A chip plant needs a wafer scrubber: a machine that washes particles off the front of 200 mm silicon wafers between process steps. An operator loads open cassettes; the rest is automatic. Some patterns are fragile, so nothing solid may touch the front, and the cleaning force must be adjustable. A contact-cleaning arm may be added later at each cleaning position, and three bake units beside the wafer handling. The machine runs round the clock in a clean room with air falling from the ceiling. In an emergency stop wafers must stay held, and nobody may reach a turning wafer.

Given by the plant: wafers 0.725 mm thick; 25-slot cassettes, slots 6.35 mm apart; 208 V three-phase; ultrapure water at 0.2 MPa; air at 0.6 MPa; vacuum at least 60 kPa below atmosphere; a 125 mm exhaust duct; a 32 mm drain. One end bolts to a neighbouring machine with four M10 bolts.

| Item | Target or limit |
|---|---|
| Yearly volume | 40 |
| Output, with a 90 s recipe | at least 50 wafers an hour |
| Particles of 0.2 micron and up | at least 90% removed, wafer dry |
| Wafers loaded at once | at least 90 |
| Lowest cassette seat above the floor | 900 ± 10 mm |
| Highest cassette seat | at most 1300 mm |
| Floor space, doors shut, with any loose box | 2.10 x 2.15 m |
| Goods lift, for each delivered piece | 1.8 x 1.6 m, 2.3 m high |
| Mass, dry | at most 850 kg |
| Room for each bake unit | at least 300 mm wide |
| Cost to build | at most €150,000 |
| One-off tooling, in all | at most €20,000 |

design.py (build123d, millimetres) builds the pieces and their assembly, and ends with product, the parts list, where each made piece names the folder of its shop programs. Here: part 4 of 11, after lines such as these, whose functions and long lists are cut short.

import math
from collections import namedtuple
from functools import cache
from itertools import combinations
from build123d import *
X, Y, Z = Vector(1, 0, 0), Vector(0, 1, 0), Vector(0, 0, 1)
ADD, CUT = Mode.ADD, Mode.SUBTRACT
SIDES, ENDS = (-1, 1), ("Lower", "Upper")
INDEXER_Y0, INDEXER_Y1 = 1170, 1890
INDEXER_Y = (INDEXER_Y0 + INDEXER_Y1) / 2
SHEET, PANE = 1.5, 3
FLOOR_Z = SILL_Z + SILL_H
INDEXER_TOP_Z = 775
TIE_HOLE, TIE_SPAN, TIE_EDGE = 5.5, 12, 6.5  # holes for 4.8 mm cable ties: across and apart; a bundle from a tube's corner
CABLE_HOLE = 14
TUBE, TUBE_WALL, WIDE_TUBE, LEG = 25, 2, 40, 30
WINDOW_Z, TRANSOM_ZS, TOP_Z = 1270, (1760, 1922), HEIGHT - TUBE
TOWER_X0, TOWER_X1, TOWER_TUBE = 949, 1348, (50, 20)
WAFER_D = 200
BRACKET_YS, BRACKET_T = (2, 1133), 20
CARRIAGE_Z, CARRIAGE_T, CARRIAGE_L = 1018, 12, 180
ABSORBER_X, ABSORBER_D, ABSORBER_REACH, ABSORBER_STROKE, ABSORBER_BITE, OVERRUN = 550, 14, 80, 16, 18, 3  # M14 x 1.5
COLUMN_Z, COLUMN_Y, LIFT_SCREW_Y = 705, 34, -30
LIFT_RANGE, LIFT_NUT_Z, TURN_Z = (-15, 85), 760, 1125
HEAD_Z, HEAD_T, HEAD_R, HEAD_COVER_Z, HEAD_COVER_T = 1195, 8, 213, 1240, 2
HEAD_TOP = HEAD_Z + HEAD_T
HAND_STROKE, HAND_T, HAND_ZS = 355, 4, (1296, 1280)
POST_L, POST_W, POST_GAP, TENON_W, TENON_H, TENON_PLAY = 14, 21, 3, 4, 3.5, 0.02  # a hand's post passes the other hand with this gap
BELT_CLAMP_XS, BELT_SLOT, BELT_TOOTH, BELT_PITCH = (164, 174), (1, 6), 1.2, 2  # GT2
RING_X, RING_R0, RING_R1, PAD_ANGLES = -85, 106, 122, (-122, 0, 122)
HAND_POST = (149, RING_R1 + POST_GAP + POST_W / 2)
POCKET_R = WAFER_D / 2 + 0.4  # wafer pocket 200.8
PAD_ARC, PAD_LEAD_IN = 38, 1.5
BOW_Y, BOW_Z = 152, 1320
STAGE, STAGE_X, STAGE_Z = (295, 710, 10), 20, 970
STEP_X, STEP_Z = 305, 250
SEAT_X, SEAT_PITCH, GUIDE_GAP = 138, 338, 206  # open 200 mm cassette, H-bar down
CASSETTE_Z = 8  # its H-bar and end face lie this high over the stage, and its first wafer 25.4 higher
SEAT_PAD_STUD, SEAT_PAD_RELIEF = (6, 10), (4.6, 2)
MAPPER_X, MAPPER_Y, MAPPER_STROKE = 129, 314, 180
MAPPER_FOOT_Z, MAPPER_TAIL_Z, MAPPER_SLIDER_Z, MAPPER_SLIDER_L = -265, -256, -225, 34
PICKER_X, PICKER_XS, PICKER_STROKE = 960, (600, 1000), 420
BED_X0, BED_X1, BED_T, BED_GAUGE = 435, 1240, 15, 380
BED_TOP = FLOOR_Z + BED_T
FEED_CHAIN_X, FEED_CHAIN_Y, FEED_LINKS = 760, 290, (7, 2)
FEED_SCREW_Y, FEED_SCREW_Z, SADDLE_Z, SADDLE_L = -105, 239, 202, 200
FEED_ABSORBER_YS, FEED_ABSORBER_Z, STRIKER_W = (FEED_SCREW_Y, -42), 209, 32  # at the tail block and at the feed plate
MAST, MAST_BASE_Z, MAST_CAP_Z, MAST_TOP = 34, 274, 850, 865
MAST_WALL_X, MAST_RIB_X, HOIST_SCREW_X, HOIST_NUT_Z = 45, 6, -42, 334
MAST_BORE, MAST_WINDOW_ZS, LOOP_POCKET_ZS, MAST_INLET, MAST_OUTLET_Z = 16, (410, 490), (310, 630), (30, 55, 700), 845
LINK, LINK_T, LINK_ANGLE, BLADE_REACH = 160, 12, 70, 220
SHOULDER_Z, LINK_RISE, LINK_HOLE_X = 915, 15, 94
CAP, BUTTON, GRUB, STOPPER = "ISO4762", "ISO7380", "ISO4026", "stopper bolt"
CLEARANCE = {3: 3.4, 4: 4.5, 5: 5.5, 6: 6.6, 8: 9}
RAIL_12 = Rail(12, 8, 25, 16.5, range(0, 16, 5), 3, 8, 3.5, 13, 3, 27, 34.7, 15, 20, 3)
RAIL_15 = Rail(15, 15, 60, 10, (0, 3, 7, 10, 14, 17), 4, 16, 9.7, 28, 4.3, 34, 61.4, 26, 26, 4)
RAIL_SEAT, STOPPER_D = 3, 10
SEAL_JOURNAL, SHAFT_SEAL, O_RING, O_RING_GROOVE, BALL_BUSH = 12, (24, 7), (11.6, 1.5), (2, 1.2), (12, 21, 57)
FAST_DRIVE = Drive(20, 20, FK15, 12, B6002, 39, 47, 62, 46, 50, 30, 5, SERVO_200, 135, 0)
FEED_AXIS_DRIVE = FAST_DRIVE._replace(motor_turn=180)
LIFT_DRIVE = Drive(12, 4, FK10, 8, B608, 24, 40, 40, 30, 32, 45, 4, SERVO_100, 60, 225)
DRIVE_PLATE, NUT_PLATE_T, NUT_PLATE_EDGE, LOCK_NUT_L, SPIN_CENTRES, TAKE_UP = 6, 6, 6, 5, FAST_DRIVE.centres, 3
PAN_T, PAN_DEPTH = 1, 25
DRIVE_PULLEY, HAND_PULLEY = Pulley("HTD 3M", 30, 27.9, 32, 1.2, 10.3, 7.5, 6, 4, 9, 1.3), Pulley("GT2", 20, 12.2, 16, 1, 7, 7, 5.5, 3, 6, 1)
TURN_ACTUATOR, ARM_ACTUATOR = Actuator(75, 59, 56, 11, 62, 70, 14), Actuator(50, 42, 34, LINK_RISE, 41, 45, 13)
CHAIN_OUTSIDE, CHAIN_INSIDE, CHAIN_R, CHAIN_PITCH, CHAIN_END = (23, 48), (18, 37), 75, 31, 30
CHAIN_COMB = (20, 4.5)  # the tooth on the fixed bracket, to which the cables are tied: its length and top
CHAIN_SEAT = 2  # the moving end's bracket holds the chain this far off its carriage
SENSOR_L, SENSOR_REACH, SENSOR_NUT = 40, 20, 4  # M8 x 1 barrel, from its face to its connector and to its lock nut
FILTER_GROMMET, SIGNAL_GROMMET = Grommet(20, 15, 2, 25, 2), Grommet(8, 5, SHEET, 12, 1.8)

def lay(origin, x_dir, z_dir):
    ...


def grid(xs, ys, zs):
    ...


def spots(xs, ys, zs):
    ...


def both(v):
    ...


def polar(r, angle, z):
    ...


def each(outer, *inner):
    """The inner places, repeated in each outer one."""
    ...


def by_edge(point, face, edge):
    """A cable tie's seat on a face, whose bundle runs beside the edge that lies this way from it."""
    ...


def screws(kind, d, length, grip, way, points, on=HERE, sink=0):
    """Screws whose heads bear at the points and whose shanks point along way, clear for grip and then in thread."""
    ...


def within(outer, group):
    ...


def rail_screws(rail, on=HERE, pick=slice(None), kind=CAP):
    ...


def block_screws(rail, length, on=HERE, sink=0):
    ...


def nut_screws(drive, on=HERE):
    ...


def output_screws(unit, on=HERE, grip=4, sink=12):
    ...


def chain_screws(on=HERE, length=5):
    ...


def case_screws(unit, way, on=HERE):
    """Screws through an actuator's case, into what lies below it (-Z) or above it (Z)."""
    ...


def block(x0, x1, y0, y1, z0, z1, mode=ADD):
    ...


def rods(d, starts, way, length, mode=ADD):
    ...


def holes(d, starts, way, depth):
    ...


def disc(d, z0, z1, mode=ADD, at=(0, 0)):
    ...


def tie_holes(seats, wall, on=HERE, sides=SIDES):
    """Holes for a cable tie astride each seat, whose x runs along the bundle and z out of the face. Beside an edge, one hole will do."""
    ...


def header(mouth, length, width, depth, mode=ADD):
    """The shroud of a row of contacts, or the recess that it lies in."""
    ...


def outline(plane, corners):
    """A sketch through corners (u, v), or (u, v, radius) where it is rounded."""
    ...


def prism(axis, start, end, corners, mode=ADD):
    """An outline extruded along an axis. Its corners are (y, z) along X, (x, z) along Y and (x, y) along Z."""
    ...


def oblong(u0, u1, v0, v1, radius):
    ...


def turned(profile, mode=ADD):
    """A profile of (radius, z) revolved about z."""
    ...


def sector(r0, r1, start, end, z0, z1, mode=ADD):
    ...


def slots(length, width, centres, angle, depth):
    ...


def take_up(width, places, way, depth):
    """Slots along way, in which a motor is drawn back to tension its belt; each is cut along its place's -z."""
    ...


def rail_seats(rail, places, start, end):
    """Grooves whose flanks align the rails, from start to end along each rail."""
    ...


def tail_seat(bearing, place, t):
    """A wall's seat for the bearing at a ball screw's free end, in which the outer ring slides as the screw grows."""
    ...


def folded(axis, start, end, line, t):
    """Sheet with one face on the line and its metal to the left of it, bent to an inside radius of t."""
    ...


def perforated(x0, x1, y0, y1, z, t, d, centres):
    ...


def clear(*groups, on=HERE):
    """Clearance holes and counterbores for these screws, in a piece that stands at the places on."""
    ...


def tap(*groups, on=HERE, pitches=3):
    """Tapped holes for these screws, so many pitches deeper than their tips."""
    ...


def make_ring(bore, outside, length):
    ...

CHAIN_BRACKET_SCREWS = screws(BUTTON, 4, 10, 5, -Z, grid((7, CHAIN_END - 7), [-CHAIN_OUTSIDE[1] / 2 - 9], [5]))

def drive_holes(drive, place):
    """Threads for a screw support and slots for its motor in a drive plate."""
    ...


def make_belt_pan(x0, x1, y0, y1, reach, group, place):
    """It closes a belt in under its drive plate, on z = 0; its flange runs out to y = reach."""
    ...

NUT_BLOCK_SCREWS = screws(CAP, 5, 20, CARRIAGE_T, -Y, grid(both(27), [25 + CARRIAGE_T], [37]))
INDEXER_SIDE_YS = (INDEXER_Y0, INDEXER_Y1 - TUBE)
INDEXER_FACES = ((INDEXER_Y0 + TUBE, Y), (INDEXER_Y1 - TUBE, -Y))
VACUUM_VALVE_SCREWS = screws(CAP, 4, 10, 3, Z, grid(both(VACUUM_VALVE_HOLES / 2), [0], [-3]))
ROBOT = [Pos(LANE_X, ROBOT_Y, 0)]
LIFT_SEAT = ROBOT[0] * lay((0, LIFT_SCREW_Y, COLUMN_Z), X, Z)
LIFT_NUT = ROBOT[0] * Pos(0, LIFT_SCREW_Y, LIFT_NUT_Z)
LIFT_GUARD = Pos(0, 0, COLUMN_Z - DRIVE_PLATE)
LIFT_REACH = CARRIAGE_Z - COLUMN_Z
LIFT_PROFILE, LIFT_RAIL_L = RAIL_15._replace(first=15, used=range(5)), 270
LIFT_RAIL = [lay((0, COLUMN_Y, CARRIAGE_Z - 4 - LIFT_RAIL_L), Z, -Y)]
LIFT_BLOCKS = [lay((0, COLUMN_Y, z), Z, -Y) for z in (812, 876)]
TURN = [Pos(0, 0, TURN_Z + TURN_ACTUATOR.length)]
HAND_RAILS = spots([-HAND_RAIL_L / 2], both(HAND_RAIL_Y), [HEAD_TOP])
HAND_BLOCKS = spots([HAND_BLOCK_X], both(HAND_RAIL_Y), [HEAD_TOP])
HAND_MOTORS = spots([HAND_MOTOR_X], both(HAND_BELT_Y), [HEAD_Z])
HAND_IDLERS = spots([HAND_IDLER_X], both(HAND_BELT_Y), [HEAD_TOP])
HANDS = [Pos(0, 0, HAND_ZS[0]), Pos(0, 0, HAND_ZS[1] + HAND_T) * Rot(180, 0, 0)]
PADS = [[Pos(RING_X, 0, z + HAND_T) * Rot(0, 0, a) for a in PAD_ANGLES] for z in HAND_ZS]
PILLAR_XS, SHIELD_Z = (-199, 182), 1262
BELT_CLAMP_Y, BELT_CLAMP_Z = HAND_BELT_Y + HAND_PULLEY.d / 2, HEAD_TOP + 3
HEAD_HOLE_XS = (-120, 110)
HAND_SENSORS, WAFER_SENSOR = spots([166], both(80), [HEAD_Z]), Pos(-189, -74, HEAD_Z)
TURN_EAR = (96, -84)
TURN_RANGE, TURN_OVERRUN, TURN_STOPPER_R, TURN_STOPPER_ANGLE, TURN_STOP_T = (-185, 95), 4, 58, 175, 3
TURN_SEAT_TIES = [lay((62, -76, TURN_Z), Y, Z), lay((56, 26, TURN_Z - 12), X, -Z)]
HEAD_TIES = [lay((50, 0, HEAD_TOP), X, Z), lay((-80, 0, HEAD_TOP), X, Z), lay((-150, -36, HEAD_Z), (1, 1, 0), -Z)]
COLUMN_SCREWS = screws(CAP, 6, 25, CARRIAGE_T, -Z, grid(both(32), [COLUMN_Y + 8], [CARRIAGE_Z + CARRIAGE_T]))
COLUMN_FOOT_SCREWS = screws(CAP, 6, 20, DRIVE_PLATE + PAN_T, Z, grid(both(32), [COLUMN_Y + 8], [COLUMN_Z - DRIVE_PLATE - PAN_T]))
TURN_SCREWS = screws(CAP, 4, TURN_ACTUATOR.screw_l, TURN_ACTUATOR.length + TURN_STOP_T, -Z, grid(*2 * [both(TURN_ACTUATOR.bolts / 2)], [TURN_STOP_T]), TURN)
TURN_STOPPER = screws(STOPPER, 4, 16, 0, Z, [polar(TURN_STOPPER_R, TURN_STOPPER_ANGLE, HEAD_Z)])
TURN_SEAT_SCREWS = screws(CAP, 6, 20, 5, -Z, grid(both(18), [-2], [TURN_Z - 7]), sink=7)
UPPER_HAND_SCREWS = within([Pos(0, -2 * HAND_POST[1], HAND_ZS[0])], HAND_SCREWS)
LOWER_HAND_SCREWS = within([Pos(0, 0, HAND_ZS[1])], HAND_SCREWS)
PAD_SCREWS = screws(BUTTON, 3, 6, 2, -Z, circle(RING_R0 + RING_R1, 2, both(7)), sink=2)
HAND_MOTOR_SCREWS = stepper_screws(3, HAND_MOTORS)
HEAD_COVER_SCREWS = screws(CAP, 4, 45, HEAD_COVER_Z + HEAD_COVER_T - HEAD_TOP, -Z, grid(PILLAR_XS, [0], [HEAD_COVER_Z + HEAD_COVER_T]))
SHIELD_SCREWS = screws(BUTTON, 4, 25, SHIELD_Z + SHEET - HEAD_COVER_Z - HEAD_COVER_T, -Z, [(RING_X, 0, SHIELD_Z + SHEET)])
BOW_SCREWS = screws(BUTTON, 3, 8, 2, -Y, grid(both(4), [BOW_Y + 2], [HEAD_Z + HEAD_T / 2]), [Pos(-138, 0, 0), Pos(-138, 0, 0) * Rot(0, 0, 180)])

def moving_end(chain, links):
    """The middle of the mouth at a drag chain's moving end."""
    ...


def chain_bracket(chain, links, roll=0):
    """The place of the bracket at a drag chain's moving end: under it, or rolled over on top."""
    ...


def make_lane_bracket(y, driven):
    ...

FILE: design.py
def make_lift_column():
    with BuildPart() as column:
        block(-45, 45, COLUMN_Y - RAIL_SEAT, COLUMN_Y + 16, COLUMN_Z, CARRIAGE_Z)
        rail_seats(RAIL_15, LIFT_RAIL, *both(LIFT_REACH))
        tap(COLUMN_SCREWS, COLUMN_FOOT_SCREWS, rail_screws(LIFT_PROFILE, LIFT_RAIL))
    return column.part


def make_lift_plate():
    with BuildPart() as plate:
        prism(Z, COLUMN_Z - DRIVE_PLATE, COLUMN_Z, oblong(-45, 90, -62, COLUMN_Y + 16, 5))
        drive_holes(LIFT_DRIVE, ROBOT[0].inverse() * LIFT_SEAT)
        clear(COLUMN_FOOT_SCREWS)
    return plate.part


def make_lift_belt_guard():
    return make_belt_pan(-44, 88, LIFT_SCREW_Y - 32, LIFT_SCREW_Y + 32, COLUMN_Y + 16, COLUMN_FOOT_SCREWS, LIFT_GUARD)


def make_lift_slide():
    face, foot = COLUMN_Y - RAIL_15.top, LIFT_NUT_Z + 10
    with BuildPart() as slide:
        prism(X, -30, 30, [(-48, foot), (face, foot), (face, TURN_Z - 12), (face - 16, TURN_Z - 12), (face - 16, foot + 18), (-48, foot + 18)])
        disc(LIFT_DRIVE.nut_d + 0.5, foot, foot + 30, CUT, (0, LIFT_SCREW_Y))
        prism(Y, face - 16, face, oblong(-10, 10, TURN_Z - 44, TURN_Z, 6), CUT)
        clear(block_screws(RAIL_15, 20, LIFT_BLOCKS))
        tap(TURN_SEAT_SCREWS)
        tap(nut_screws(LIFT_DRIVE, [LIFT_NUT]), on=ROBOT)
    return slide.part


def make_turn_seat():
    x, y = TURN_EAR
    with BuildPart() as seat:
        prism(Z, TURN_Z - 12, TURN_Z, [(-40, -40, 5), (40, -40, 8), (40, y, 5), (x, y, 5), (x, 40, 5), (-40, 40, 5)])
        tie_holes(TURN_SEAT_TIES, 12)
        disc(TURN_ACTUATOR.bore + 2, TURN_Z - 12, TURN_Z, CUT)
        clear(TURN_SEAT_SCREWS)
        tap(TURN_SCREWS, pitches=6)
    return seat.part


def make_turn_stop():
    """The head's stopper meets its lug just past either end of the turn, so that an overrun cannot wind the wires up."""
    clearance = TURN_OVERRUN + math.degrees(math.asin(STOPPER_D / 2 / TURN_STOPPER_R))
    first, last = TURN_STOPPER_ANGLE + TURN_RANGE[1] + clearance, TURN_STOPPER_ANGLE + TURN_RANGE[0] + 360 - clearance
    with BuildPart() as stop:
        prism(Z, 0, TURN_STOP_T, oblong(*2 * both(TURN_ACTUATOR.square / 2), 3))
        prism(Z, 0, TURN_STOP_T, [(0, 0), *(polar(TURN_STOPPER_R + 8, angle, 2) for angle in (first, (first + last) / 2, last))])
        disc(TURN_ACTUATOR.output + 2, 0, TURN_STOP_T, CUT)
        clear(TURN_SCREWS, on=TURN)
    return stop.part


def make_head_plate():
    side = [(HEAD_R, 100, 0), (-129, 100, 6), (-129, BOW_Y, 0), (-147, BOW_Y, 0), (-147, 100, 6), (-HEAD_R, 100, 0)]
    with BuildPart() as plate:
        prism(Z, HEAD_Z, HEAD_TOP, [(x, way * y, r) for way in (1, -1) for x, y, r in side[::way]])
        disc(2 * HEAD_R - 1, HEAD_Z, HEAD_TOP, Mode.INTERSECT)
        take_up(22.5, HAND_MOTORS, X, -HEAD_T)
        take_up(CLEARANCE[3], HAND_MOTOR_SCREWS.places, X, HAND_MOTOR_SCREWS.grip)
        take_up(6.5, HAND_MOTOR_SCREWS.places, X, -HEAD_T)
        holes(5, [p.position for p in HAND_IDLERS], -Z, HEAD_T)
        holes(20, grid((0, *HEAD_HOLE_XS), [0], [HEAD_Z]), Z, HEAD_T)
        holes(8, [p.position for p in (*HAND_SENSORS, WAFER_SENSOR)], Z, HEAD_T)
        tie_holes(HEAD_TIES, HEAD_T)
        clear(output_screws(TURN_ACTUATOR, TURN))
        tap(rail_screws(RAIL_12, HAND_RAILS), HEAD_COVER_SCREWS, BOW_SCREWS, TURN_STOPPER, pitches=7)
    return plate.part


def make_idler_stud():
    with BuildPart() as stud:
        turned([(0, -7), (2.5, -7), (2.5, 0), (4, 0), (4, 0.95), (2.5, 0.95), (2.5, 10.05), (4, 10.05), (4, 12), (0, 12)])
    return stud.part


def make_idler_wheel():
    r = HAND_PULLEY.d / 2
    with BuildPart() as wheel:
        turned([(2.53, 1), (8, 1), (8, 2), (r, 2), (r, 9), (8, 9), (8, 10), (2.53, 10)])
    return wheel.part


def belt_teeth(side):
    """Where a hand's belt has its teeth in the bracket's clamp."""
    return grid(range(BELT_CLAMP_XS[0] + 1, BELT_CLAMP_XS[1], BELT_PITCH), [side * BELT_CLAMP_Y], [BELT_CLAMP_Z])


def make_hand_bracket(side, hand_z):
    """It rides on one block, takes five of its belt's teeth and locates one hand by a tenon; its finger meets the cover's pillars."""
    seat, (x, y), (x0, x1), (width, depth) = HEAD_TOP + RAIL_12.top, HAND_POST, BELT_CLAMP_XS, BELT_SLOT
    (front, back), (inner, outer) = (x + k for k in both(POST_L / 2)), (y + k for k in both(POST_W / 2))
    plan = [(x0, 2, 0), (x1, 2, 0), (x1, 36, 4), (186, 36, 0), (186, 70, 0), (back, inner, 0), (back, outer, 0), (front, outer, 0), (front, 90, 0), (160, 60, 6), (160, 36, 0), (x0, 36, 3.5)]
    with BuildPart() as bracket:
        prism(Z, seat, seat + 5, [(u, side * v, r) for u, v, r in plan])
        block(front, back, side * inner, side * outer, seat + 5, hand_z)
        with BuildSketch(Plane((x, side * y, hand_z))):
            SlotOverall(POST_L - 1 - TENON_PLAY, TENON_W - TENON_PLAY)
        extrude(amount=TENON_H)
        block(x0, x1, side * 26, side * 35, BELT_CLAMP_Z, seat)
        block(x0, x1, side * BELT_CLAMP_Y, side * (BELT_CLAMP_Y + width), BELT_CLAMP_Z, BELT_CLAMP_Z + depth, CUT)
        holes(BELT_TOOTH, belt_teeth(side), Z, depth)
        clear(block_screws(RAIL_12, 8, HAND_BLOCKS))
        tap(UPPER_HAND_SCREWS, LOWER_HAND_SCREWS)
    return bracket.part


def make_ring_hand():
    (x, y), spine, window = HAND_POST, 6, 110
    with BuildPart() as hand:
        prism(Z, 0, HAND_T, [(RING_X, -RING_R1), (100, -RING_R1, 6), (100, -y - POST_W / 2, 3), (x + POST_L / 2, -y - POST_W / 2, 3), (x + 9, -112, 10), (182, -85, 10), (182, 10, 10),
                             (130, RING_R1, 5), (RING_X, RING_R1)])
        for side in SIDES:
            prism(Z, 0, HAND_T, [(-40, side * window), (88, side * window, 5), (88, side * spine, 5), (-40, side * spine)], CUT)
        disc(2 * RING_R1, 0, HAND_T, ADD, (RING_X, 0))
        disc(2 * RING_R0, 0, HAND_T, CUT, (RING_X, 0))
        prism(Z, 0, HAND_T, [(RING_X, 0), (RING_X - 130, 130), (RING_X - 130, -130)], CUT)
        fillet([edge for edge in hand.edges().filter_by(Axis.Z) if RING_X < edge.center().X < RING_X + RING_R1 and round(abs(edge.center().Y)) in (spine, window)], 2)
        rows = ((104, -99, 10), (124, -110, 10), (144, -99, 8), (164, -88, 6))
        holes(15, [(u, start + 22 * k, 0) for u, start, count in rows for k in range(count)], Z, HAND_T)
        slots(POST_L - 1, TENON_W, [(x, -y, HAND_T)], 0, HAND_T)
        clear(UPPER_HAND_SCREWS, on=HANDS[:1])
        tap(within(PADS[0], PAD_SCREWS), on=HANDS[:1])
    return hand.part


@cache
def make_hand_pad():
    with BuildPart() as pad:
        section = outline(Plane.XZ.rotated((0, 0, -PAD_ARC / 2)), [(POCKET_R - 3, 0), (RING_R1 - 1, 0), (RING_R1 - 1, 4), (POCKET_R + PAD_LEAD_IN, 4),
                                                                   (POCKET_R, 4 - PAD_LEAD_IN), (POCKET_R, 1.5), (POCKET_R - 3, 1.5)])
        revolve(section, Axis.Z, PAD_ARC)
        clear(PAD_SCREWS)
    return pad.part


def make_head_cover():
    top = HEAD_COVER_Z + HEAD_COVER_T
    with BuildPart() as cover:
        disc(2 * HEAD_R - 4, HEAD_COVER_Z, top)
        block(-HEAD_R, HEAD_R, -98, 98, HEAD_COVER_Z, top, Mode.INTERSECT)
        folded(X, -181, 181, [(104, 1226), (104, top), (-104, top), (-104, 1226)], HEAD_COVER_T)
        holes(8, [WAFER_SENSOR.position], Z, top - HEAD_Z)
        clear(HEAD_COVER_SCREWS)
        tap(SHIELD_SCREWS)
    return cover.part


def make_shield_part(d, z0, z1):
    with BuildPart() as part:
        disc(d, z0, z1, ADD, (RING_X, 0))
        clear(SHIELD_SCREWS)
    return part.part


def make_sensor_bow():
    with BuildPart() as bow:
        sector(HEAD_R - 20, HEAD_R - 2, 126, 234, BOW_Z - 2, BOW_Z)
        block(-HEAD_R, -129, *both(BOW_Y - 4), BOW_Z - 2, BOW_Z, Mode.INTERSECT)
        folded(X, -147, -129, [(BOW_Y + 2, HEAD_Z), (BOW_Y + 2, BOW_Z), (BOW_Y - 4, BOW_Z)], 2)
        folded(X, -147, -129, [(4 - BOW_Y, BOW_Z), (-BOW_Y - 2, BOW_Z), (-BOW_Y - 2, HEAD_Z)], 2)
        clear(BOW_SCREWS)
    return bow.part


def make_near_lane_bracket():
    return make_lane_bracket(BRACKET_YS[0], True)


def make_far_lane_bracket():
    return make_lane_bracket(BRACKET_YS[1], False)


def make_upper_hand_bracket():
    return make_hand_bracket(-1, HAND_ZS[0])


def make_lower_hand_bracket():
    return make_hand_bracket(1, HAND_ZS[1])


def make_cover_pillar():
    return make_ring(CLEARANCE[4], 12, HEAD_COVER_Z - HEAD_TOP)


def make_shield_boss():
    return make_shield_part(36, HEAD_COVER_Z + HEAD_COVER_T, SHIELD_Z)


def make_hand_shield():
    return make_shield_part(220, SHIELD_Z, SHIELD_Z + SHEET)


# ---- Indexer robot: a mast on a bed, with two links and a blade

BED = [Pos(0, INDEXER_Y, 0)]
PICKER = [Pos(PICKER_X, INDEXER_Y, 0)]
BED_PROFILE, BED_RAIL_L, BED_Z = RAIL_15._replace(first=20, used=(1, 5, 9)), 640, BED_TOP - RAIL_SEAT
BED_RAILS = spots([(sum(PICKER_XS) - BED_RAIL_L) / 2], both(BED_GAUGE / 2), [BED_Z])
BED_BLOCKS = spots(both(61), both(BED_GAUGE / 2), [BED_Z])
FEED_DRIVE = BED[0] * lay((BED_X1, FEED_SCREW_Y, FEED_SCREW_Z), Y, -X)
FEED_NUT = PICKER[0] * lay((30, FEED_SCREW_Y, FEED_SCREW_Z), Y, -X)
FEED_REACH = BED_X1 - BED_X0 - 20
FEED_ABSORBERS = [lay((x, y, FEED_ABSORBER_Z), Z, way) for x, y, way in zip((BED_X1 - FEED_REACH, BED_X1), FEED_ABSORBER_YS, (X, -X))]
STRIKER_XS = [(seat * Pos(0, 0, ABSORBER_REACH + OVERRUN)).position.X - x for seat, x in zip(FEED_ABSORBERS, PICKER_XS)]
SADDLE_TOP = SADDLE_Z + CARRIAGE_T
HOIST_SEAT = PICKER[0] * lay((HOIST_SCREW_X, 0, MAST_BASE_Z), -X, Z)
HOIST_NUT = PICKER[0] * lay((HOIST_SCREW_X, 0, HOIST_NUT_Z), Y, Z)
HOIST_GUARD = lay((0, 0, MAST_BASE_Z - DRIVE_PLATE), -Y, Z)
HOIST_REACH = MAST_CAP_Z - MAST_BASE_Z
MAST_PROFILE, MAST_RAIL_L = RAIL_15._replace(first=7, used=(0, 3, 6, 9)), HOIST_REACH - 1
MAST_RAIL = [lay((MAST_WALL_X, 0, MAST_BASE_Z + 0.5), Z, -X)]
MAST_BLOCKS = [lay((MAST_WALL_X, 0, z), Z, -X) for z in (321, 384)]
MAST_SPACER_XS, MAST_SPACER_Y, CARRIER_T = (-85, 40), 62.5, 3
MAST_SPACERS = spots([0], both(MAST_SPACER_Y), [SADDLE_TOP])
FEED_CHAIN = BED[0] * Pos(FEED_CHAIN_X, FEED_CHAIN_Y, BED_TOP)
FEED_BRACKET = chain_bracket(FEED_CHAIN, FEED_LINKS)
FEED_SENSOR = Pos(PICKER_XS[0] - 50, 0, BED_TOP + SENSOR_NUT)
BLADE_VALVE = lay((550, 280, BED_TOP), -X, -Z)
BED_LANE_Y, BED_HOSE_X, BED_SENSOR_X, M8_PLUG_HOLE, CARRIER_TONGUE = 247, 623, 800, 20, 50
BED_TIES, FEED_CHAIN_TIE = spots((1170, 1010, 850), [BED_LANE_Y], [BED_TOP]), FEED_CHAIN * Pos(-CHAIN_END - CHAIN_COMB[0] / 2, 0, CHAIN_COMB[1])
BED_HOSE_TIES = [lay((BED_HOSE_X, y, FLOOR_Z), Y, -Z) for y in both(130)]
BED_SENSOR_TIE, BED_VALVE_TIE = lay((700, 130, FLOOR_Z), X + Y, -Z), Pos(670, BED_LANE_Y + 3, BED_TOP)
CARRIER_TIES = [FEED_BRACKET[0] * Pos(-CARRIER_TONGUE, 0, 0), PICKER[0] * lay((-70, 200 - CARRIER_T, 300), X, -Y)]
MAST_WALL_TIES = [lay((*MAST_INLET[:2], z), Z, Y) for z in (350, 490, 650)]
LUG_TIE, JAMB_TIE = lay((-46, 20, HOIST_NUT_Z + 18), Z, Y), lay((-13.5, 20, MAST_WINDOW_ZS[0] + 15), Z, Y) * Rot(0, 0, 15)
LINK_TIE = Pos(66, 0, LINK_RISE + 4)
COVER_Z = 242
SHOULDER = Pos(0, 0, SHOULDER_Z)
SHOULDER_CASE = SHOULDER * Rot(0, 0, -90)
INNER_LINK = SHOULDER * Rot(0, 0, LINK_ANGLE)
ELBOW = INNER_LINK * Pos(LINK, 0, LINK_RISE)
OUTER_LINK = ELBOW * Rot(0, 0, -2 * LINK_ANGLE)
WRIST = OUTER_LINK * Pos(LINK, 0, LINK_RISE)
BLADE = WRIST * Rot(0, 0, 180 + LINK_ANGLE)
BLADE_BARB = BLADE * lay((0, 0, LINK_RISE), X, -Z)
BLADE_RISE, BLADE_T, BLADE_ROOT_T, FOIL_T, BLADE_PORT_X = 50, 2, 4, 0.3, BLADE_REACH - 14
FOIL_PAD_D, FOIL_W, FOIL_PLAY = 17, 9, 0.2

BED_SCREWS = screws(CAP, 6, 12, 5, -Z, grid((500, 947), both(226), [FLOOR_Z + 5]), sink=BED_T - 5)
FEED_PLATE_SCREWS = screws(CAP, 5, 20, DRIVE_PLATE + SHEET, -X, grid([BED_X1 + DRIVE_PLATE + SHEET], (-125, -40, 50), [FLOOR_Z + BED_T / 2]))
TAIL_SCREWS = screws(CAP, 6, 25, 15, -Z, grid([BED_X0 + 10], [FEED_SCREW_Y + y for y in both(34)], [BED_TOP + 15]))
RAIL_COVER_SCREWS = screws(BUTTON, 5, 10, SHEET, -X, grid([SHEET], both(BED_GAUGE / 2), [FLOOR_Z + BED_T / 2]), [Pos(BED_X1, 0, 0), Pos(BED_X0, 0, 0) * Rot(0, 0, 180)])
MAST_BASE_SCREWS = screws(CAP, 6, 70, MAST_BASE_Z - SADDLE_TOP, -Z, grid(MAST_SPACER_XS, [-MAST_SPACER_Y], [MAST_BASE_Z]))
CHAIN_CARRIER_SCREWS = screws(CAP, 6, 70, MAST_BASE_Z + CARRIER_T - SADDLE_TOP, -Z, grid(MAST_SPACER_XS, [MAST_SPACER_Y], [MAST_BASE_Z + CARRIER_T]))
MAST_WALL_SCREWS = screws(CAP, 6, 20, DRIVE_PLATE + PAN_T, Z, grid([MAST_WALL_X + 8], (-38, 14, 38), [MAST_BASE_Z - DRIVE_PLATE - PAN_T]))
MAST_TOP_STOPPER = screws(STOPPER, 4, 16, 0, X, [(MAST_WALL_X - RAIL_SEAT, -14, MAST_CAP_Z - 7)])
MAST_CAP_SCREWS = screws(CAP, 6, 16, 3, -Z, grid([MAST_WALL_X + 8], both(38), [MAST_CAP_Z + 3]), sink=7)
MAST_COVER_SCREWS = screws(BUTTON, 4, 10, SHEET, -Y, grid([0], [55 + SHEET], (320, 790)), [Pos(MAST_RIB_X + 6, 0, 0) * Rot(0, 0, a) for a in (0, 180)])
MOTOR_HOOD_SCREWS = screws(BUTTON, 4, 8, SHEET, -Z, grid([-150], both(92), [MAST_BASE_Z + SHEET]))
SHOULDER_SEAT_SCREWS = screws(CAP, 4, 16, 3, -Z, [(11 * side, 13 * side, MAST_TOP + 3) for side in SIDES], sink=5)
BLADE_SCREWS = output_screws(ARM_ACTUATOR, grip=BLADE_RISE + BLADE_ROOT_T - LINK_RISE, sink=0)

def make_bed():
    with BuildPart() as bed:
        prism(Z, FLOOR_Z, BED_TOP, oblong(BED_X0, BED_X1, -240, FEED_CHAIN_Y + 26, 5))
        rail_seats(RAIL_15, BED_RAILS, *both(BED_X1))
        holes(8, [FEED_SENSOR.position], -Z, SENSOR_L)
        holes(CABLE_HOLE, [(BED_HOSE_X, BED_LANE_Y, FLOOR_Z)], Z, BED_T)
        holes(M8_PLUG_HOLE, [(BED_SENSOR_X, BED_LANE_Y, FLOOR_Z)], Z, BED_T)
        tie_holes([*BED_TIES, *BED_HOSE_TIES, BED_SENSOR_TIE, BED_VALVE_TIE], BED_T)
        tap(rail_screws(BED_PROFILE, BED_RAILS), TAIL_SCREWS, within([BLADE_VALVE], VACUUM_VALVE_SCREWS), pitches=12)
        tap(chain_screws([FEED_CHAIN], 10), on=BED, pitches=12)
        tap(FEED_PLATE_SCREWS, RAIL_COVER_SCREWS)
        clear(BED_SCREWS)
    return bed.part


def make_feed_plate():
    with BuildPart() as plate:
        prism(X, BED_X1, BED_X1 + DRIVE_PLATE, oblong(-140, 70, FLOOR_Z, FEED_SCREW_Z + 38, 4))
        drive_holes(FEED_AXIS_DRIVE, BED[0].inverse() * FEED_DRIVE)
        holes(ABSORBER_D, [FEED_ABSORBERS[1].position], X, DRIVE_PLATE)
        clear(FEED_PLATE_SCREWS)
    return plate.part


def make_feed_belt_guard():
    x, low, high = BED_X1 + DRIVE_PLATE, FEED_SCREW_Z - 38, FEED_SCREW_Z + 34
    with BuildPart() as guard:
        folded(Y, -138, 68, [(x + 1, high), (x + 27, high), (x + 27, low), (x, low), (x, FLOOR_Z + 1)], SHEET)
        clear(FEED_PLATE_SCREWS)
    return guard.part


def make_tail_block():
    side = [(44, BED_TOP), (44, BED_TOP + 15), (24, BED_TOP + 15, 3.5), (24, FEED_SCREW_Z + 24, 8)]
    with BuildPart() as tail:
        prism(X, BED_X0, BED_X0 + 20, [(FEED_SCREW_Y + way * c[0], *c[1:]) for way in (1, -1) for c in side[::way]])
        tail_seat(FAST_DRIVE.tail, BED[0].inverse() * FEED_DRIVE * Pos(0, 0, FEED_REACH), 20)
        holes(ABSORBER_D, [FEED_ABSORBERS[0].position], -X, 20)
        clear(TAIL_SCREWS)
    return tail.part


def make_rail_cover():
    top, (x0, x1) = COVER_Z + SHEET, (BED_X0 - SHEET, BED_X1 + SHEET)
    with BuildPart() as cover:
        folded(X, x0 + 6, x1 - 6, [(38, top - 16), (38, top), (-38, top), (-38, top - 16)], SHEET)
        folded(Y, -32, 32, [(x1, FLOOR_Z + 1), (x1, top), (x0, top), (x0, FLOOR_Z + 1)], SHEET)
        clear(RAIL_COVER_SCREWS, on=[Pos(0, BED_GAUGE / 2, 0)])
    return cover.part


def make_saddle():
    """The floor of its notch meets the tail block's shock absorber, and its tongue the feed plate's."""
    side, corners = BED_GAUGE / 2 + 20, []
    for way, striker, y in zip(SIDES, STRIKER_XS, FEED_ABSORBER_YS):
        edge, (y0, y1) = way * SADDLE_L / 2, (y + k for k in both(STRIKER_W / 2))
        corners += [(edge, -side, 8), (edge, y0, 8), (striker, y0, 8), (striker, y1, 8), (edge, y1, 8), (edge, side, 8)][::way]
    with BuildPart() as saddle:
        prism(Z, SADDLE_Z, SADDLE_TOP, corners)
        clear(block_screws(RAIL_15, 16, BED_BLOCKS))
        clear(within([FEED_NUT], NUT_BLOCK_SCREWS), on=PICKER)
        tap(MAST_BASE_SCREWS, CHAIN_CARRIER_SCREWS, pitches=6)
    return saddle.part


def make_mast_base():
    with BuildPart() as base:
        prism(Z, MAST_BASE_Z - DRIVE_PLATE, MAST_BASE_Z, [(-215, -100, 5), (-105, -100, 5), (-75, -80, 5), (65, -80, 5), (65, 80, 5), (-75, 80, 5), (-105, 100, 5), (-215, 100, 5)])
        drive_holes(LIFT_DRIVE, PICKER[0].inverse() * HOIST_SEAT)
        clear(MAST_BASE_SCREWS, CHAIN_CARRIER_SCREWS, MAST_WALL_SCREWS)
        tap(MOTOR_HOOD_SCREWS)
    return base.part


def make_hoist_belt_guard():
    return make_belt_pan(-50, 50, HOIST_SCREW_X - 88, HOIST_SCREW_X + 21, MAST_WALL_X + 16, MAST_WALL_SCREWS, HOIST_GUARD)


def make_chain_carrier():
    end = PICKER[0].inverse() * moving_end(FEED_CHAIN, FEED_LINKS)
    x, under = end.position.X, end.position.Z - CHAIN_OUTSIDE[0] / 2 - CHAIN_SEAT - CARRIER_T
    with BuildPart() as carrier:
        prism(Z, MAST_BASE_Z, MAST_BASE_Z + CARRIER_T, oblong(x - 20, MAST_SPACER_XS[1] + 10, MAST_SPACER_Y - 7, 110, 0))
        folded(X, x - 20, x + CHAIN_END, [(100, MAST_BASE_Z), (200, MAST_BASE_Z), (200, under), (FEED_CHAIN_Y + 24, under)], CARRIER_T)
        prism(Z, under, under + CARRIER_T, oblong(x - CARRIER_TONGUE - 8, x, *(FEED_CHAIN_Y + k for k in both(15)), 4))
        tie_holes(CARRIER_TIES, CARRIER_T, PICKER)
        tap(within(FEED_BRACKET, CHAIN_BRACKET_SCREWS), on=PICKER)
        clear(CHAIN_CARRIER_SCREWS)
    return carrier.part


def make_mast_wall():
    """A channel: its ribs stiffen the rail's seat and carry the cover. The arm's hanging loop swings into the pocket."""
    with BuildPart() as wall:
        block(MAST_RIB_X, MAST_WALL_X + 16, -55, 55, MAST_BASE_Z, MAST_CAP_Z)
        block(MAST_RIB_X, MAST_WALL_X - RAIL_SEAT, -47, 47, MAST_BASE_Z, MAST_CAP_Z, CUT)
        prism(X, MAST_RIB_X, MAST_WALL_X + 11, oblong(23, 47, *LOOP_POCKET_ZS, 10), CUT)
        rail_seats(RAIL_15, MAST_RAIL, *both(HOIST_REACH))
        holes(CABLE_HOLE, [MAST_INLET], -Y, 8)
        tie_holes(MAST_WALL_TIES, 8)
        tap(MAST_WALL_SCREWS, MAST_CAP_SCREWS, MAST_COVER_SCREWS, rail_screws(MAST_PROFILE, MAST_RAIL))
        tap(MAST_TOP_STOPPER, pitches=5)
    return wall.part


def make_mast():
    """The arm's wires and tube are tied to the nut's lug and the window's jamb, and rise in the bore. The shoulder's wires leave below the top."""
    half, foot, lug, (low, high) = MAST / 2, MAST_BLOCKS[0].position.Z - 23, HOIST_NUT_Z + 10, MAST_WINDOW_ZS
    with BuildPart() as mast:
        prism(Y, -20, 20, [(half, foot), (half, MAST_TOP), (-half, MAST_TOP), (-half, lug + 16, 5.5), (-60, lug + 16), (-60, lug), (-half, lug, 5.5), (-half, foot)])
        disc(LIFT_DRIVE.nut_d + 0.5, lug, lug + 16, CUT, (HOIST_SCREW_X, 0))
        prism(Y, -10, 20, oblong(-10, 10, low, high, 6), CUT)
        disc(MAST_BORE, high - 10, MAST_TOP, CUT)
        holes(12, [(0, 0, MAST_OUTLET_Z)], Y, 20)
        holes(TIE_HOLE, [(0, 12, JAMB_TIE.position.Z)], -X, half)
        holes(TIE_HOLE, [(-half - 6, 20, LUG_TIE.position.Z)], -Y, 40)
        clear(block_screws(RAIL_15, 20, MAST_BLOCKS, 18))
        tap(SHOULDER_SEAT_SCREWS)
        tap(nut_screws(LIFT_DRIVE, [HOIST_NUT]), on=PICKER)
    return mast.part


def make_mast_cap():
    with BuildPart() as cap:
        prism(Z, MAST_CAP_Z, MAST_CAP_Z + 10, oblong(-72, MAST_WALL_X + 16, -57, 57, 4))
        prism(Z, MAST_CAP_Z, MAST_CAP_Z + 10, oblong(-20, 20, -23, 42, 4), CUT)
        tail_seat(LIFT_DRIVE.tail, Pos(HOIST_SCREW_X, 0, MAST_CAP_Z), 10)
        clear(MAST_CAP_SCREWS)
    return cap.part


def make_mast_cover():
    half = 55 + SHEET
    with BuildPart() as cover:
        folded(Z, MAST_BASE_Z + 8, MAST_CAP_Z - 1, [(MAST_RIB_X + 12, half), (-72, half), (-72, -half), (MAST_RIB_X + 12, -half)], SHEET)
        holes(10, grid([-72], range(-40, 41, 20), range(420, 581, 20)), X, SHEET)
        clear(MAST_COVER_SCREWS)
    return cover.part


def make_motor_hood():
    """The motor's cable leaves by its open end, so that it lifts off without unplugging."""
    foot, top, half = MAST_BASE_Z + SHEET, 500, 82
    with BuildPart() as hood:
        folded(Z, foot + 5, top - 2, [(-100, half), (-212, half), (-212, -half), (-100, -half)], SHEET)
        folded(Y, 4 - half, half - 4, [(-100, top + 2), (-212, top + 2), (-212, top - 8)], SHEET)
        for side in SIDES:
            folded(X, -205, -100, [(side * y, z) for y, z in ((100, foot), (half, foot), (half, foot + 10))][::side], SHEET)
        clear(MOTOR_HOOD_SCREWS)
    return hood.part


def make_shoulder_seat():
    with BuildPart() as seat:
        prism(Z, MAST_TOP, SHOULDER_Z - ARM_ACTUATOR.length, oblong(-27, 27, -27, 27, 4))
        disc(MAST_BORE + 4, MAST_TOP, SHOULDER_Z, CUT)
        clear(SHOULDER_SEAT_SCREWS)
        tap(case_screws(ARM_ACTUATOR, -Z, [SHOULDER]))
    return seat.part


@cache
def make_link():
    """It sits on one actuator's output and carries the next under its far end; the wires and the tube are tied down in its trough."""
    top, floor = LINK_RISE + LINK_T, LINK_RISE + 4
    with BuildPart() as link:
        prism(Z, LINK_RISE, top, [(-28, -28, 27), (LINK + 28, -28, 6), (LINK + 28, 28, 6), (-28, 28, 27)])
        disc(ARM_ACTUATOR.output + 2, LINK_RISE, top, CUT, (LINK, 0))
        disc(ARM_ACTUATOR.output - 1, floor, top, CUT)
        prism(Z, floor, top, oblong(0, LINK_HOLE_X + 12, -10, 10, 6), CUT)
        holes(16, grid((0, LINK_HOLE_X), [0], [LINK_RISE]), Z, LINK_T)
        tie_holes([LINK_TIE], LINK_T)
        clear(output_screws(ARM_ACTUATOR, sink=0))
        tap(case_screws(ARM_ACTUATOR, Z, [Pos(LINK, 0, LINK_RISE)]), pitches=8)
    return link.part


def make_blade_holder():
    (width, depth), bore = O_RING_GROOVE, O_RING[0] / 2
    with BuildPart() as holder:
        prism(Z, LINK_RISE, BLADE_RISE, [(-20, -20, 8), (56, -20, 3), (56, 20, 3), (-20, 20, 8)])
        disc(5, LINK_RISE, LINK_RISE + 8, CUT)
        disc(3, LINK_RISE, BLADE_RISE, CUT)
        turned(oblong(bore, bore + width, BLADE_RISE - depth, BLADE_RISE, 0), CUT)
        clear(BLADE_SCREWS)
    return holder.part


def foil_shape(play, mode):
    with BuildSketch(Plane.XY.offset(BLADE_RISE)) as plan:
        Circle(FOIL_PAD_D / 2 + play)
        with Locations((BLADE_PORT_X / 2, 0)):
            SlotCenterToCenter(BLADE_PORT_X, FOIL_W + 2 * play)
    extrude(plan.sketch, amount=FOIL_T, mode=mode)


def make_blade_foil():
    """It closes the vacuum channel under the blade."""
    with BuildPart() as foil:
        foil_shape(0, ADD)
        disc(3, BLADE_RISE, BLADE_RISE + FOIL_T, CUT)
    return foil.part


def make_blade():
    top, tip = BLADE_RISE + BLADE_T, BLADE_REACH + 35
    with BuildPart() as blade:  # 2 thick under the wafer, for cassette slots at 6.35
        prism(Z, BLADE_RISE, BLADE_RISE + BLADE_ROOT_T, [(-20, -20, 8), (tip, -20, 15), (tip, 20, 15), (-20, 20, 8)])
        block(BLADE_REACH - WAFER_D / 2 - 10, tip, -20, 20, top, BLADE_RISE + BLADE_ROOT_T, CUT)
        slots(44, 22, [(BLADE_REACH, 0, top)], 0, 0.4)
        foil_shape(FOIL_PLAY, CUT)
        slots(BLADE_PORT_X + 4, 4, [(BLADE_PORT_X / 2, 0, BLADE_RISE + 0.9)], 0, 0.9)
        disc(2.5, BLADE_RISE, top, CUT, (BLADE_PORT_X, 0))
        clear(BLADE_SCREWS)
    return blade.part


def make_mast_spacer():
    with BuildPart() as spacer:
        block(MAST_SPACER_XS[0] - 10, MAST_SPACER_XS[1] + 10, -7.5, 7.5, 0, MAST_BASE_Z - DRIVE_PLATE - SADDLE_TOP)
        clear(MAST_BASE_SCREWS, on=MAST_SPACERS[:1])
    return spacer.part


# ---- Indexer enclosure, cassette stages and mappers

INDEXER_SPAN = INDEXER_Y1 - INDEXER_Y0 - 2 * TUBE
STAGES = [Pos(STAGE_X + k * STEP_X, INDEXER_Y, STAGE_Z + k * STEP_Z) for k in range(2)]
UPPER_X0 = STAGE_X + STEP_X
UPPER_X1, UPPER_Z = UPPER_X0 + STAGE[0], STAGE_Z + STEP_Z
RUNNER_TOP, BEARER_Z, REAR_X = INDEXER_TOP_Z + TUBE, STAGE_Z - STAGE[2] - TUBE, TOWER_X1 - TUBE
RUNNERS = spots([STAGE_X], INDEXER_SIDE_YS, [INDEXER_TOP_Z])
LOWER_BEARERS, UPPER_BEARERS = (spots([STAGE_X + k * STEP_X], INDEXER_SIDE_YS, [BEARER_Z + k * STEP_Z]) for k in range(2))
REAR_POSTS = spots([REAR_X], INDEXER_SIDE_YS, [RUNNER_TOP])
GRATE_X, GRATE_Z, REAR_PANE_Z = 1170, 910, 1282
CROSS_BARS = [*spots([REAR_X], [INDEXER_Y0 + TUBE], (GRATE_Z - TUBE, REAR_PANE_Z, TOP_Z)), Pos(UPPER_X1 + PANE, INDEXER_Y0 + TUBE, TOP_Z)]
REAR_PANEL, REAR_PANE = [Pos(TOWER_X1, INDEXER_Y0, INDEXER_TOP_Z)], [Pos(TOWER_X1, INDEXER_Y0, REAR_PANE_Z)]
INDEXER_WALL = [Pos(STAGE_X, INDEXER_Y0 - SHEET, INDEXER_TOP_Z + 5)]
SIGNAL_TOWER = [lay((1280, 1850, GRATE_Z + SHEET + 30), X, -Y)]
SIGNAL_CABLE_AT = (1277, 1825)
SIGNAL_GROMMET_AT = Pos(*SIGNAL_CABLE_AT, GRATE_Z + SHEET)
STRIP_W = 42
STRIP_YS = [INDEXER_Y + y for y in (-334, 0, 334)]
FRONT_STRIPS = spots([UPPER_X0 - PANE], [y - STRIP_W / 2 for y in STRIP_YS], [STAGE_Z - STAGE[2]])
BACK_STRIPS = spots([UPPER_X1], [y - STRIP_W / 2 for y in STRIP_YS], [UPPER_Z - STAGE[2]])
SEATS = spots([SEAT_X], both(SEAT_PITCH / 2), [0])
SIDE_GUIDES = each(SEATS, Pos(28, GUIDE_GAP / 2, 0), Pos(28, -GUIDE_GAP / 2, 0) * Rot(0, 0, 180))
BAR_BLOCKS = each(SEATS, *spots([0], both(58), [0]))
STOP_BLOCKS = each(SEATS, Pos(39, -19, 0))
SENSOR_BARS = each(SEATS, Pos(-8, 21, 0))
SENSOR_BAR_SOCKET = lay((2, -13.5, 3), X, -Y)  # JST GH
SENSOR_BAR_TAB_X, SENSOR_BAR_RECESS_XS = 55, (-53, -14, 29, 53)
CORNER_GUIDES = {side: each(SEATS, Pos(-131, side * 82, 0)) for side in SIDES}
SEAT_PADS = each(SEATS, *spots([83], both(105), [0]), *spots([-92], both(70), [0]))
MAPPER_SEATS = [Pos(MAPPER_X, -MAPPER_Y, 0), Pos(MAPPER_X, MAPPER_Y, 0) * Rot(0, 0, 180)]
MAPPERS = each(STAGES, *MAPPER_SEATS)
MAPPER_SPAN, MAPPER_ARM_Z, MAPPER_ARM_T, MAPPER_TIP_T, MAPPER_TIP_Y = 153, 12, 10, 4, 84
BEAM_HEAD_X, BEAM_HEAD_Y, ROBOT_SIDES = MAPPER_SPAN - 5.5, 106, (1, -1)  # the robot lies toward +x of the near mapper, and -x of the far one
BEAM_HEADS = {side: [Pos(-side * BEAM_HEAD_X, BEAM_HEAD_Y, MAPPER_ARM_Z + MAPPER_TIP_T), lay((side * BEAM_HEAD_X, BEAM_HEAD_Y, MAPPER_ARM_Z + MAPPER_ARM_T - MAPPER_TIP_T), X, -Z)]
              for side in ROBOT_SIDES}
ALL_BEAM_HEADS = [mapper * head for mapper, side in zip(MAPPERS, 2 * ROBOT_SIDES) for head in BEAM_HEADS[side]]
FIBRE_D, FIBRE_GROOVE, FIBRE_RISE_YS, FIBRE_DROP_X = 1.3, 2, (74, 97), 16
MAPPER_SOCKET = lay((0, -6, MAPPER_FOOT_Z - 58), X, -Z)
MAPPER_HOME = (24, -10, MAPPER_SLIDER_Z - MAPPER_SLIDER_L / 2)  # the JST PH socket of the slide's home switch
TALL_POSTS = spots((UPPER_X0, UPPER_X1 - TUBE), INDEXER_SIDE_YS, [RUNNER_TOP])
AMPLIFIERS = [lay((x + TUBE / 2, y, 925), X, X.cross(face)) * Pos(0, 0, -5) for x in (UPPER_X0, UPPER_X1 - TUBE) for y, face in INDEXER_FACES]
AMPLIFIER_SOCKET, FIBRE_PORTS = lay((47, 16, 5), Y, X), [lay((-39, y, 5), Y, -X) for y in (18, 26)]
TALL_POST_TIES = [[by_edge((UPPER_X1 - TIE_EDGE, y, z), face, X) for z in (880, 1120)] for y, face in INDEXER_FACES]

RUNNER_SCREWS = screws(CAP, 6, 12, TUBE_WALL, -Z, grid((250, 1150), [y + TUBE / 2 for y in INDEXER_SIDE_YS], [INDEXER_TOP_Z + TUBE_WALL]), sink=TUBE - TUBE_WALL)
REAR_PANEL_SCREWS = screws(BUTTON, 4, 8, SHEET, -X, grid([TOWER_X1 + SHEET], [y + TUBE / 2 for y in INDEXER_SIDE_YS], (830, 1255)))
REAR_PANE_SCREWS = screws(BUTTON, 4, 8, PANE, -X, [*grid([TOWER_X1 + PANE], [y + TUBE / 2 for y in INDEXER_SIDE_YS], (1294, 1555, 1816, 2077)),
                                                   *grid([TOWER_X1 + PANE], [INDEXER_Y + y for y in both(116)], [1294])])
GRATE_SCREWS = screws(BUTTON, 4, 8, SHEET, -Z, grid([REAR_X + TUBE / 2], [INDEXER_Y + y for y in (-300, 0, 300)], [GRATE_Z + SHEET]))
STAGE_SCREWS = screws(CAP, 5, 20, STAGE[2], -Z, grid((42, 228), both(INDEXER_SPAN / 2 + TUBE / 2), [0]))
FRONT_STRIP_SCREWS = screws(BUTTON, 4, 12, PANE, X, grid([-PANE], (-346, -12, 12, 346), [-5]))
BACK_STRIP_SCREWS = screws(BUTTON, 4, 12, PANE, -X, grid([STAGE[0] + PANE], (-334, 0, 334), [-5]))
STRIP_TOP_SCREWS = screws(BUTTON, 4, 8, PANE, X, grid([UPPER_X1], [INDEXER_Y + y for y in (-324, 0, 324)], [TOP_Z + TUBE / 2]))
SIDE_GUIDE_SCREWS = screws(CAP, 4, 20, 12, -Z, grid(both(23), [26], [12]), sink=14)
BAR_BLOCK_SCREWS = screws(CAP, 4, 20, 11, -Z, grid(both(12), [0], [11]), sink=5)
STOP_BLOCK_SCREWS = screws(CAP, 4, 20, 12, -Z, grid([5], both(15), [12]), sink=14)
SENSOR_BAR_SCREWS = screws(CAP, 3, 12, 3, -Z, grid(both(36), [0], [3]), sink=7)
CORNER_SCREWS = screws(CAP, 4, 20, 12, -Z, grid([0], both(6), [12]), sink=14)
HANGER_SCREWS = screws(CAP, 4, 20, STAGE[2], -Z, grid(both(12), [-14], [0]))
MAPPER_POST_SCREWS = screws(CAP, 3, 6, 2, -Y, grid([0], [2], [MAPPER_SLIDER_Z + z for z in both(10)]), sink=3)
MAPPER_ARM_SCREWS = screws(CAP, 4, 20, MAPPER_ARM_T, -Z, grid(both(8), [1], [MAPPER_ARM_Z + MAPPER_ARM_T]))
BEAM_HEAD_SCREWS = screws(CAP, 3, 16, 11, -Z, [(0, 0, 11)])
AMPLIFIER_SCREWS = screws(BUTTON, 4, 6, 2, -Y, [(0, 2, -10)])


def make_grate():
    y0, y1, top = INDEXER_Y0 + TUBE + 2, INDEXER_Y1 - TUBE - 2, GRATE_Z + SHEET
    with BuildPart() as grate:
        centres = [(GRATE_X + 22 + 17 * row, INDEXER_Y + 20 * k + 10 * (row % 2) + 5) for row in range(8) for k in range(-15, 15)]
        perforated(GRATE_X + 10, TOWER_X1 - 1, y0, y1, GRATE_Z, SHEET, 9, [centre for centre in centres if centre != SIGNAL_CABLE_AT])
        holes(SIGNAL_GROMMET.hole, [SIGNAL_GROMMET_AT.position], -Z, SHEET)
        folded(Y, y0, y1, [(GRATE_X + 10, top), (GRATE_X, top), (GRATE_X, top - 20)], SHEET)
        clear(GRATE_SCREWS)
    return grate.part


def make_signal_tower():
    """Taken down for shipping, it lies on the grate."""
    with BuildPart() as tower:
        prism(Z, 0, 4, oblong(-30, 30, -30, 30, 3))
        turned([(0, 4), (11, 4), (11, 420), (30, 430), (30, 640, 6), (0, 640)])
        for z in (500, 545, 590):
            turned(oblong(29, 31, z, z + 2, 0), CUT)
    return tower.part


def make_stage_plate():
    depth, width, t = STAGE
    side = [(0, width / 2, 3), (depth, width / 2, 3), (depth, 225, 3), (228, 225, 4), (228, 191, 4), (270, 191, 4), (270, 133, 4), (depth, 133, 3)]
    with BuildPart() as plate:
        prism(Z, -t, 0, [(x, way * y, r) for way in (1, -1) for x, y, r in side[::way]])
        for seat in MAPPER_SEATS:
            x, y, z = (seat * Pos(0, 1, 0)).position
            prism(Z, -t, 0, oblong(x - 19, x + 19, y - 5.5, y + 5.5, 3), CUT)
        slots(34, 4, [p.position for p in each(SEATS, *spots(both(23), both(86), [0]))], 90, t)
        slots(32, 9, [p.position for p in each(SEATS, Pos(-6, -4, 0))], 0, t)
        slots(16, 4.5, [p.position for p in each(SEATS, *spots([-108], (*both(69), *both(79)), [0]))], 0, t)
        spare = [Pos(x, way * y, 0) for x, y in ((-74, 72), (-74, 86), (-47, 85), (-41, 72), (-12, 47), (12, 47), (54, 72), (65, 85), (83, 72)) for way in SIDES]
        spare += [Pos(x, y, 0) for x, y in ((-120, -52), (-116, 40), (-56, 0), (-54, -22), (-34, -11), (-34, 2), (24, -19), (24, 40), (41, 40))]
        holes(4, [p.position for p in each(SEATS, *spare)], -Z, t)
        holes(SEAT_PAD_STUD[0], [p.position for p in SEAT_PADS], -Z, t)
        clear(STAGE_SCREWS, within(MAPPER_SEATS, HANGER_SCREWS))
        tap(FRONT_STRIP_SCREWS, BACK_STRIP_SCREWS)
        tap(within(SIDE_GUIDES, SIDE_GUIDE_SCREWS), within(BAR_BLOCKS, BAR_BLOCK_SCREWS), within(STOP_BLOCKS, STOP_BLOCK_SCREWS),
            within(SENSOR_BARS, SENSOR_BAR_SCREWS), within(CORNER_GUIDES[-1] + CORNER_GUIDES[1], CORNER_SCREWS), pitches=8)
    return plate.part


def make_side_guide():
    with BuildPart() as guide:
        prism(X, -34, 34, [(0, 0), (35, 0), (35, 25, 1), (9, 25, 1), (0, CASSETTE_Z + 3)])
        clear(SIDE_GUIDE_SCREWS)
    return guide.part


def make_bar_block():
    with BuildPart() as seat:  # its groove takes the cassette's H-bar
        side = [(23, 0), (23, CASSETTE_Z + 7, 1), (5, CASSETTE_Z + 7), (3, CASSETTE_Z + 4), (3, CASSETTE_Z)]
        prism(Y, -9, 9, side + [(-x, *rest) for x, *rest in side[::-1]])
        clear(BAR_BLOCK_SCREWS)
    return seat.part


def make_stop_block():
    with BuildPart() as stop:
        prism(Y, -22, 22, [(-15, 0), (14, 0), (14, 25, 1), (-6, 25, 1), (-15, 8)])
        clear(STOP_BLOCK_SCREWS)
    return stop.part


def make_corner_guide(side):
    with BuildPart() as guide:
        prism(Z, 0, 25, [(x, side * y, 3) for x, y in ((-14, -24), (-3, -24), (-3, -13), (9, -13), (9, 20), (-14, 20))])
        slots(24, 9, [(0, 0, 25)], 90, 13)
        clear(CORNER_SCREWS)
    return guide.part


def make_seat_pad():
    """It screws into the stage by its flats."""
    (d, length), (neck, relief) = SEAT_PAD_STUD, SEAT_PAD_RELIEF
    with BuildPart() as pad:
        turned([(0, -length), (d / 2 - 0.7, -length), (d / 2, 0.7 - length), (d / 2, -relief), (neck / 2, -relief), (neck / 2, 0), (12.5, 0), (12.5, CASSETTE_Z, 1.5), (0, CASSETTE_Z)])
        block(-11, 11, -13, 13, -length, CASSETTE_Z, Mode.INTERSECT)
    return pad.part

def make_sensor_bar():
    """The H-bar passes over its low middle and breaks the beam between its two heads."""
    low, high = (CASSETTE_Z + k for k in both(2))
    with BuildPart() as bar:
        prism(Z, 0, high, oblong(-60, 60, -13.5, 13.5, 2))
        block(-60, 24, -14, 14, low, high, CUT)
        for side in SIDES:
            prism(Z, low, 13, oblong(side * 45, side * 59, -5, 12, 2))
        rods(4, grid(both(SENSOR_BAR_TAB_X), (-1, 8), [13]), Z, 0.2)
        holes(1.5, grid(both(SENSOR_BAR_TAB_X), (-1, 8), [12]), Z, 2)
        holes(5.5, grid(SENSOR_BAR_RECESS_XS, [-9.5], [low - 2]), Z, high)
        header(SENSOR_BAR_SOCKET, 5.5, 4.4, 3, CUT)
        clear(SENSOR_BAR_SCREWS)
    return bar.part


def slider_section(play=0):
    side = [(9 + play, 0), (9 + play, -8 + play), (13 + play, -8 + play), (13 + play, -16 - play)]
    return side + [(-x, y) for x, y in side[::-1]]
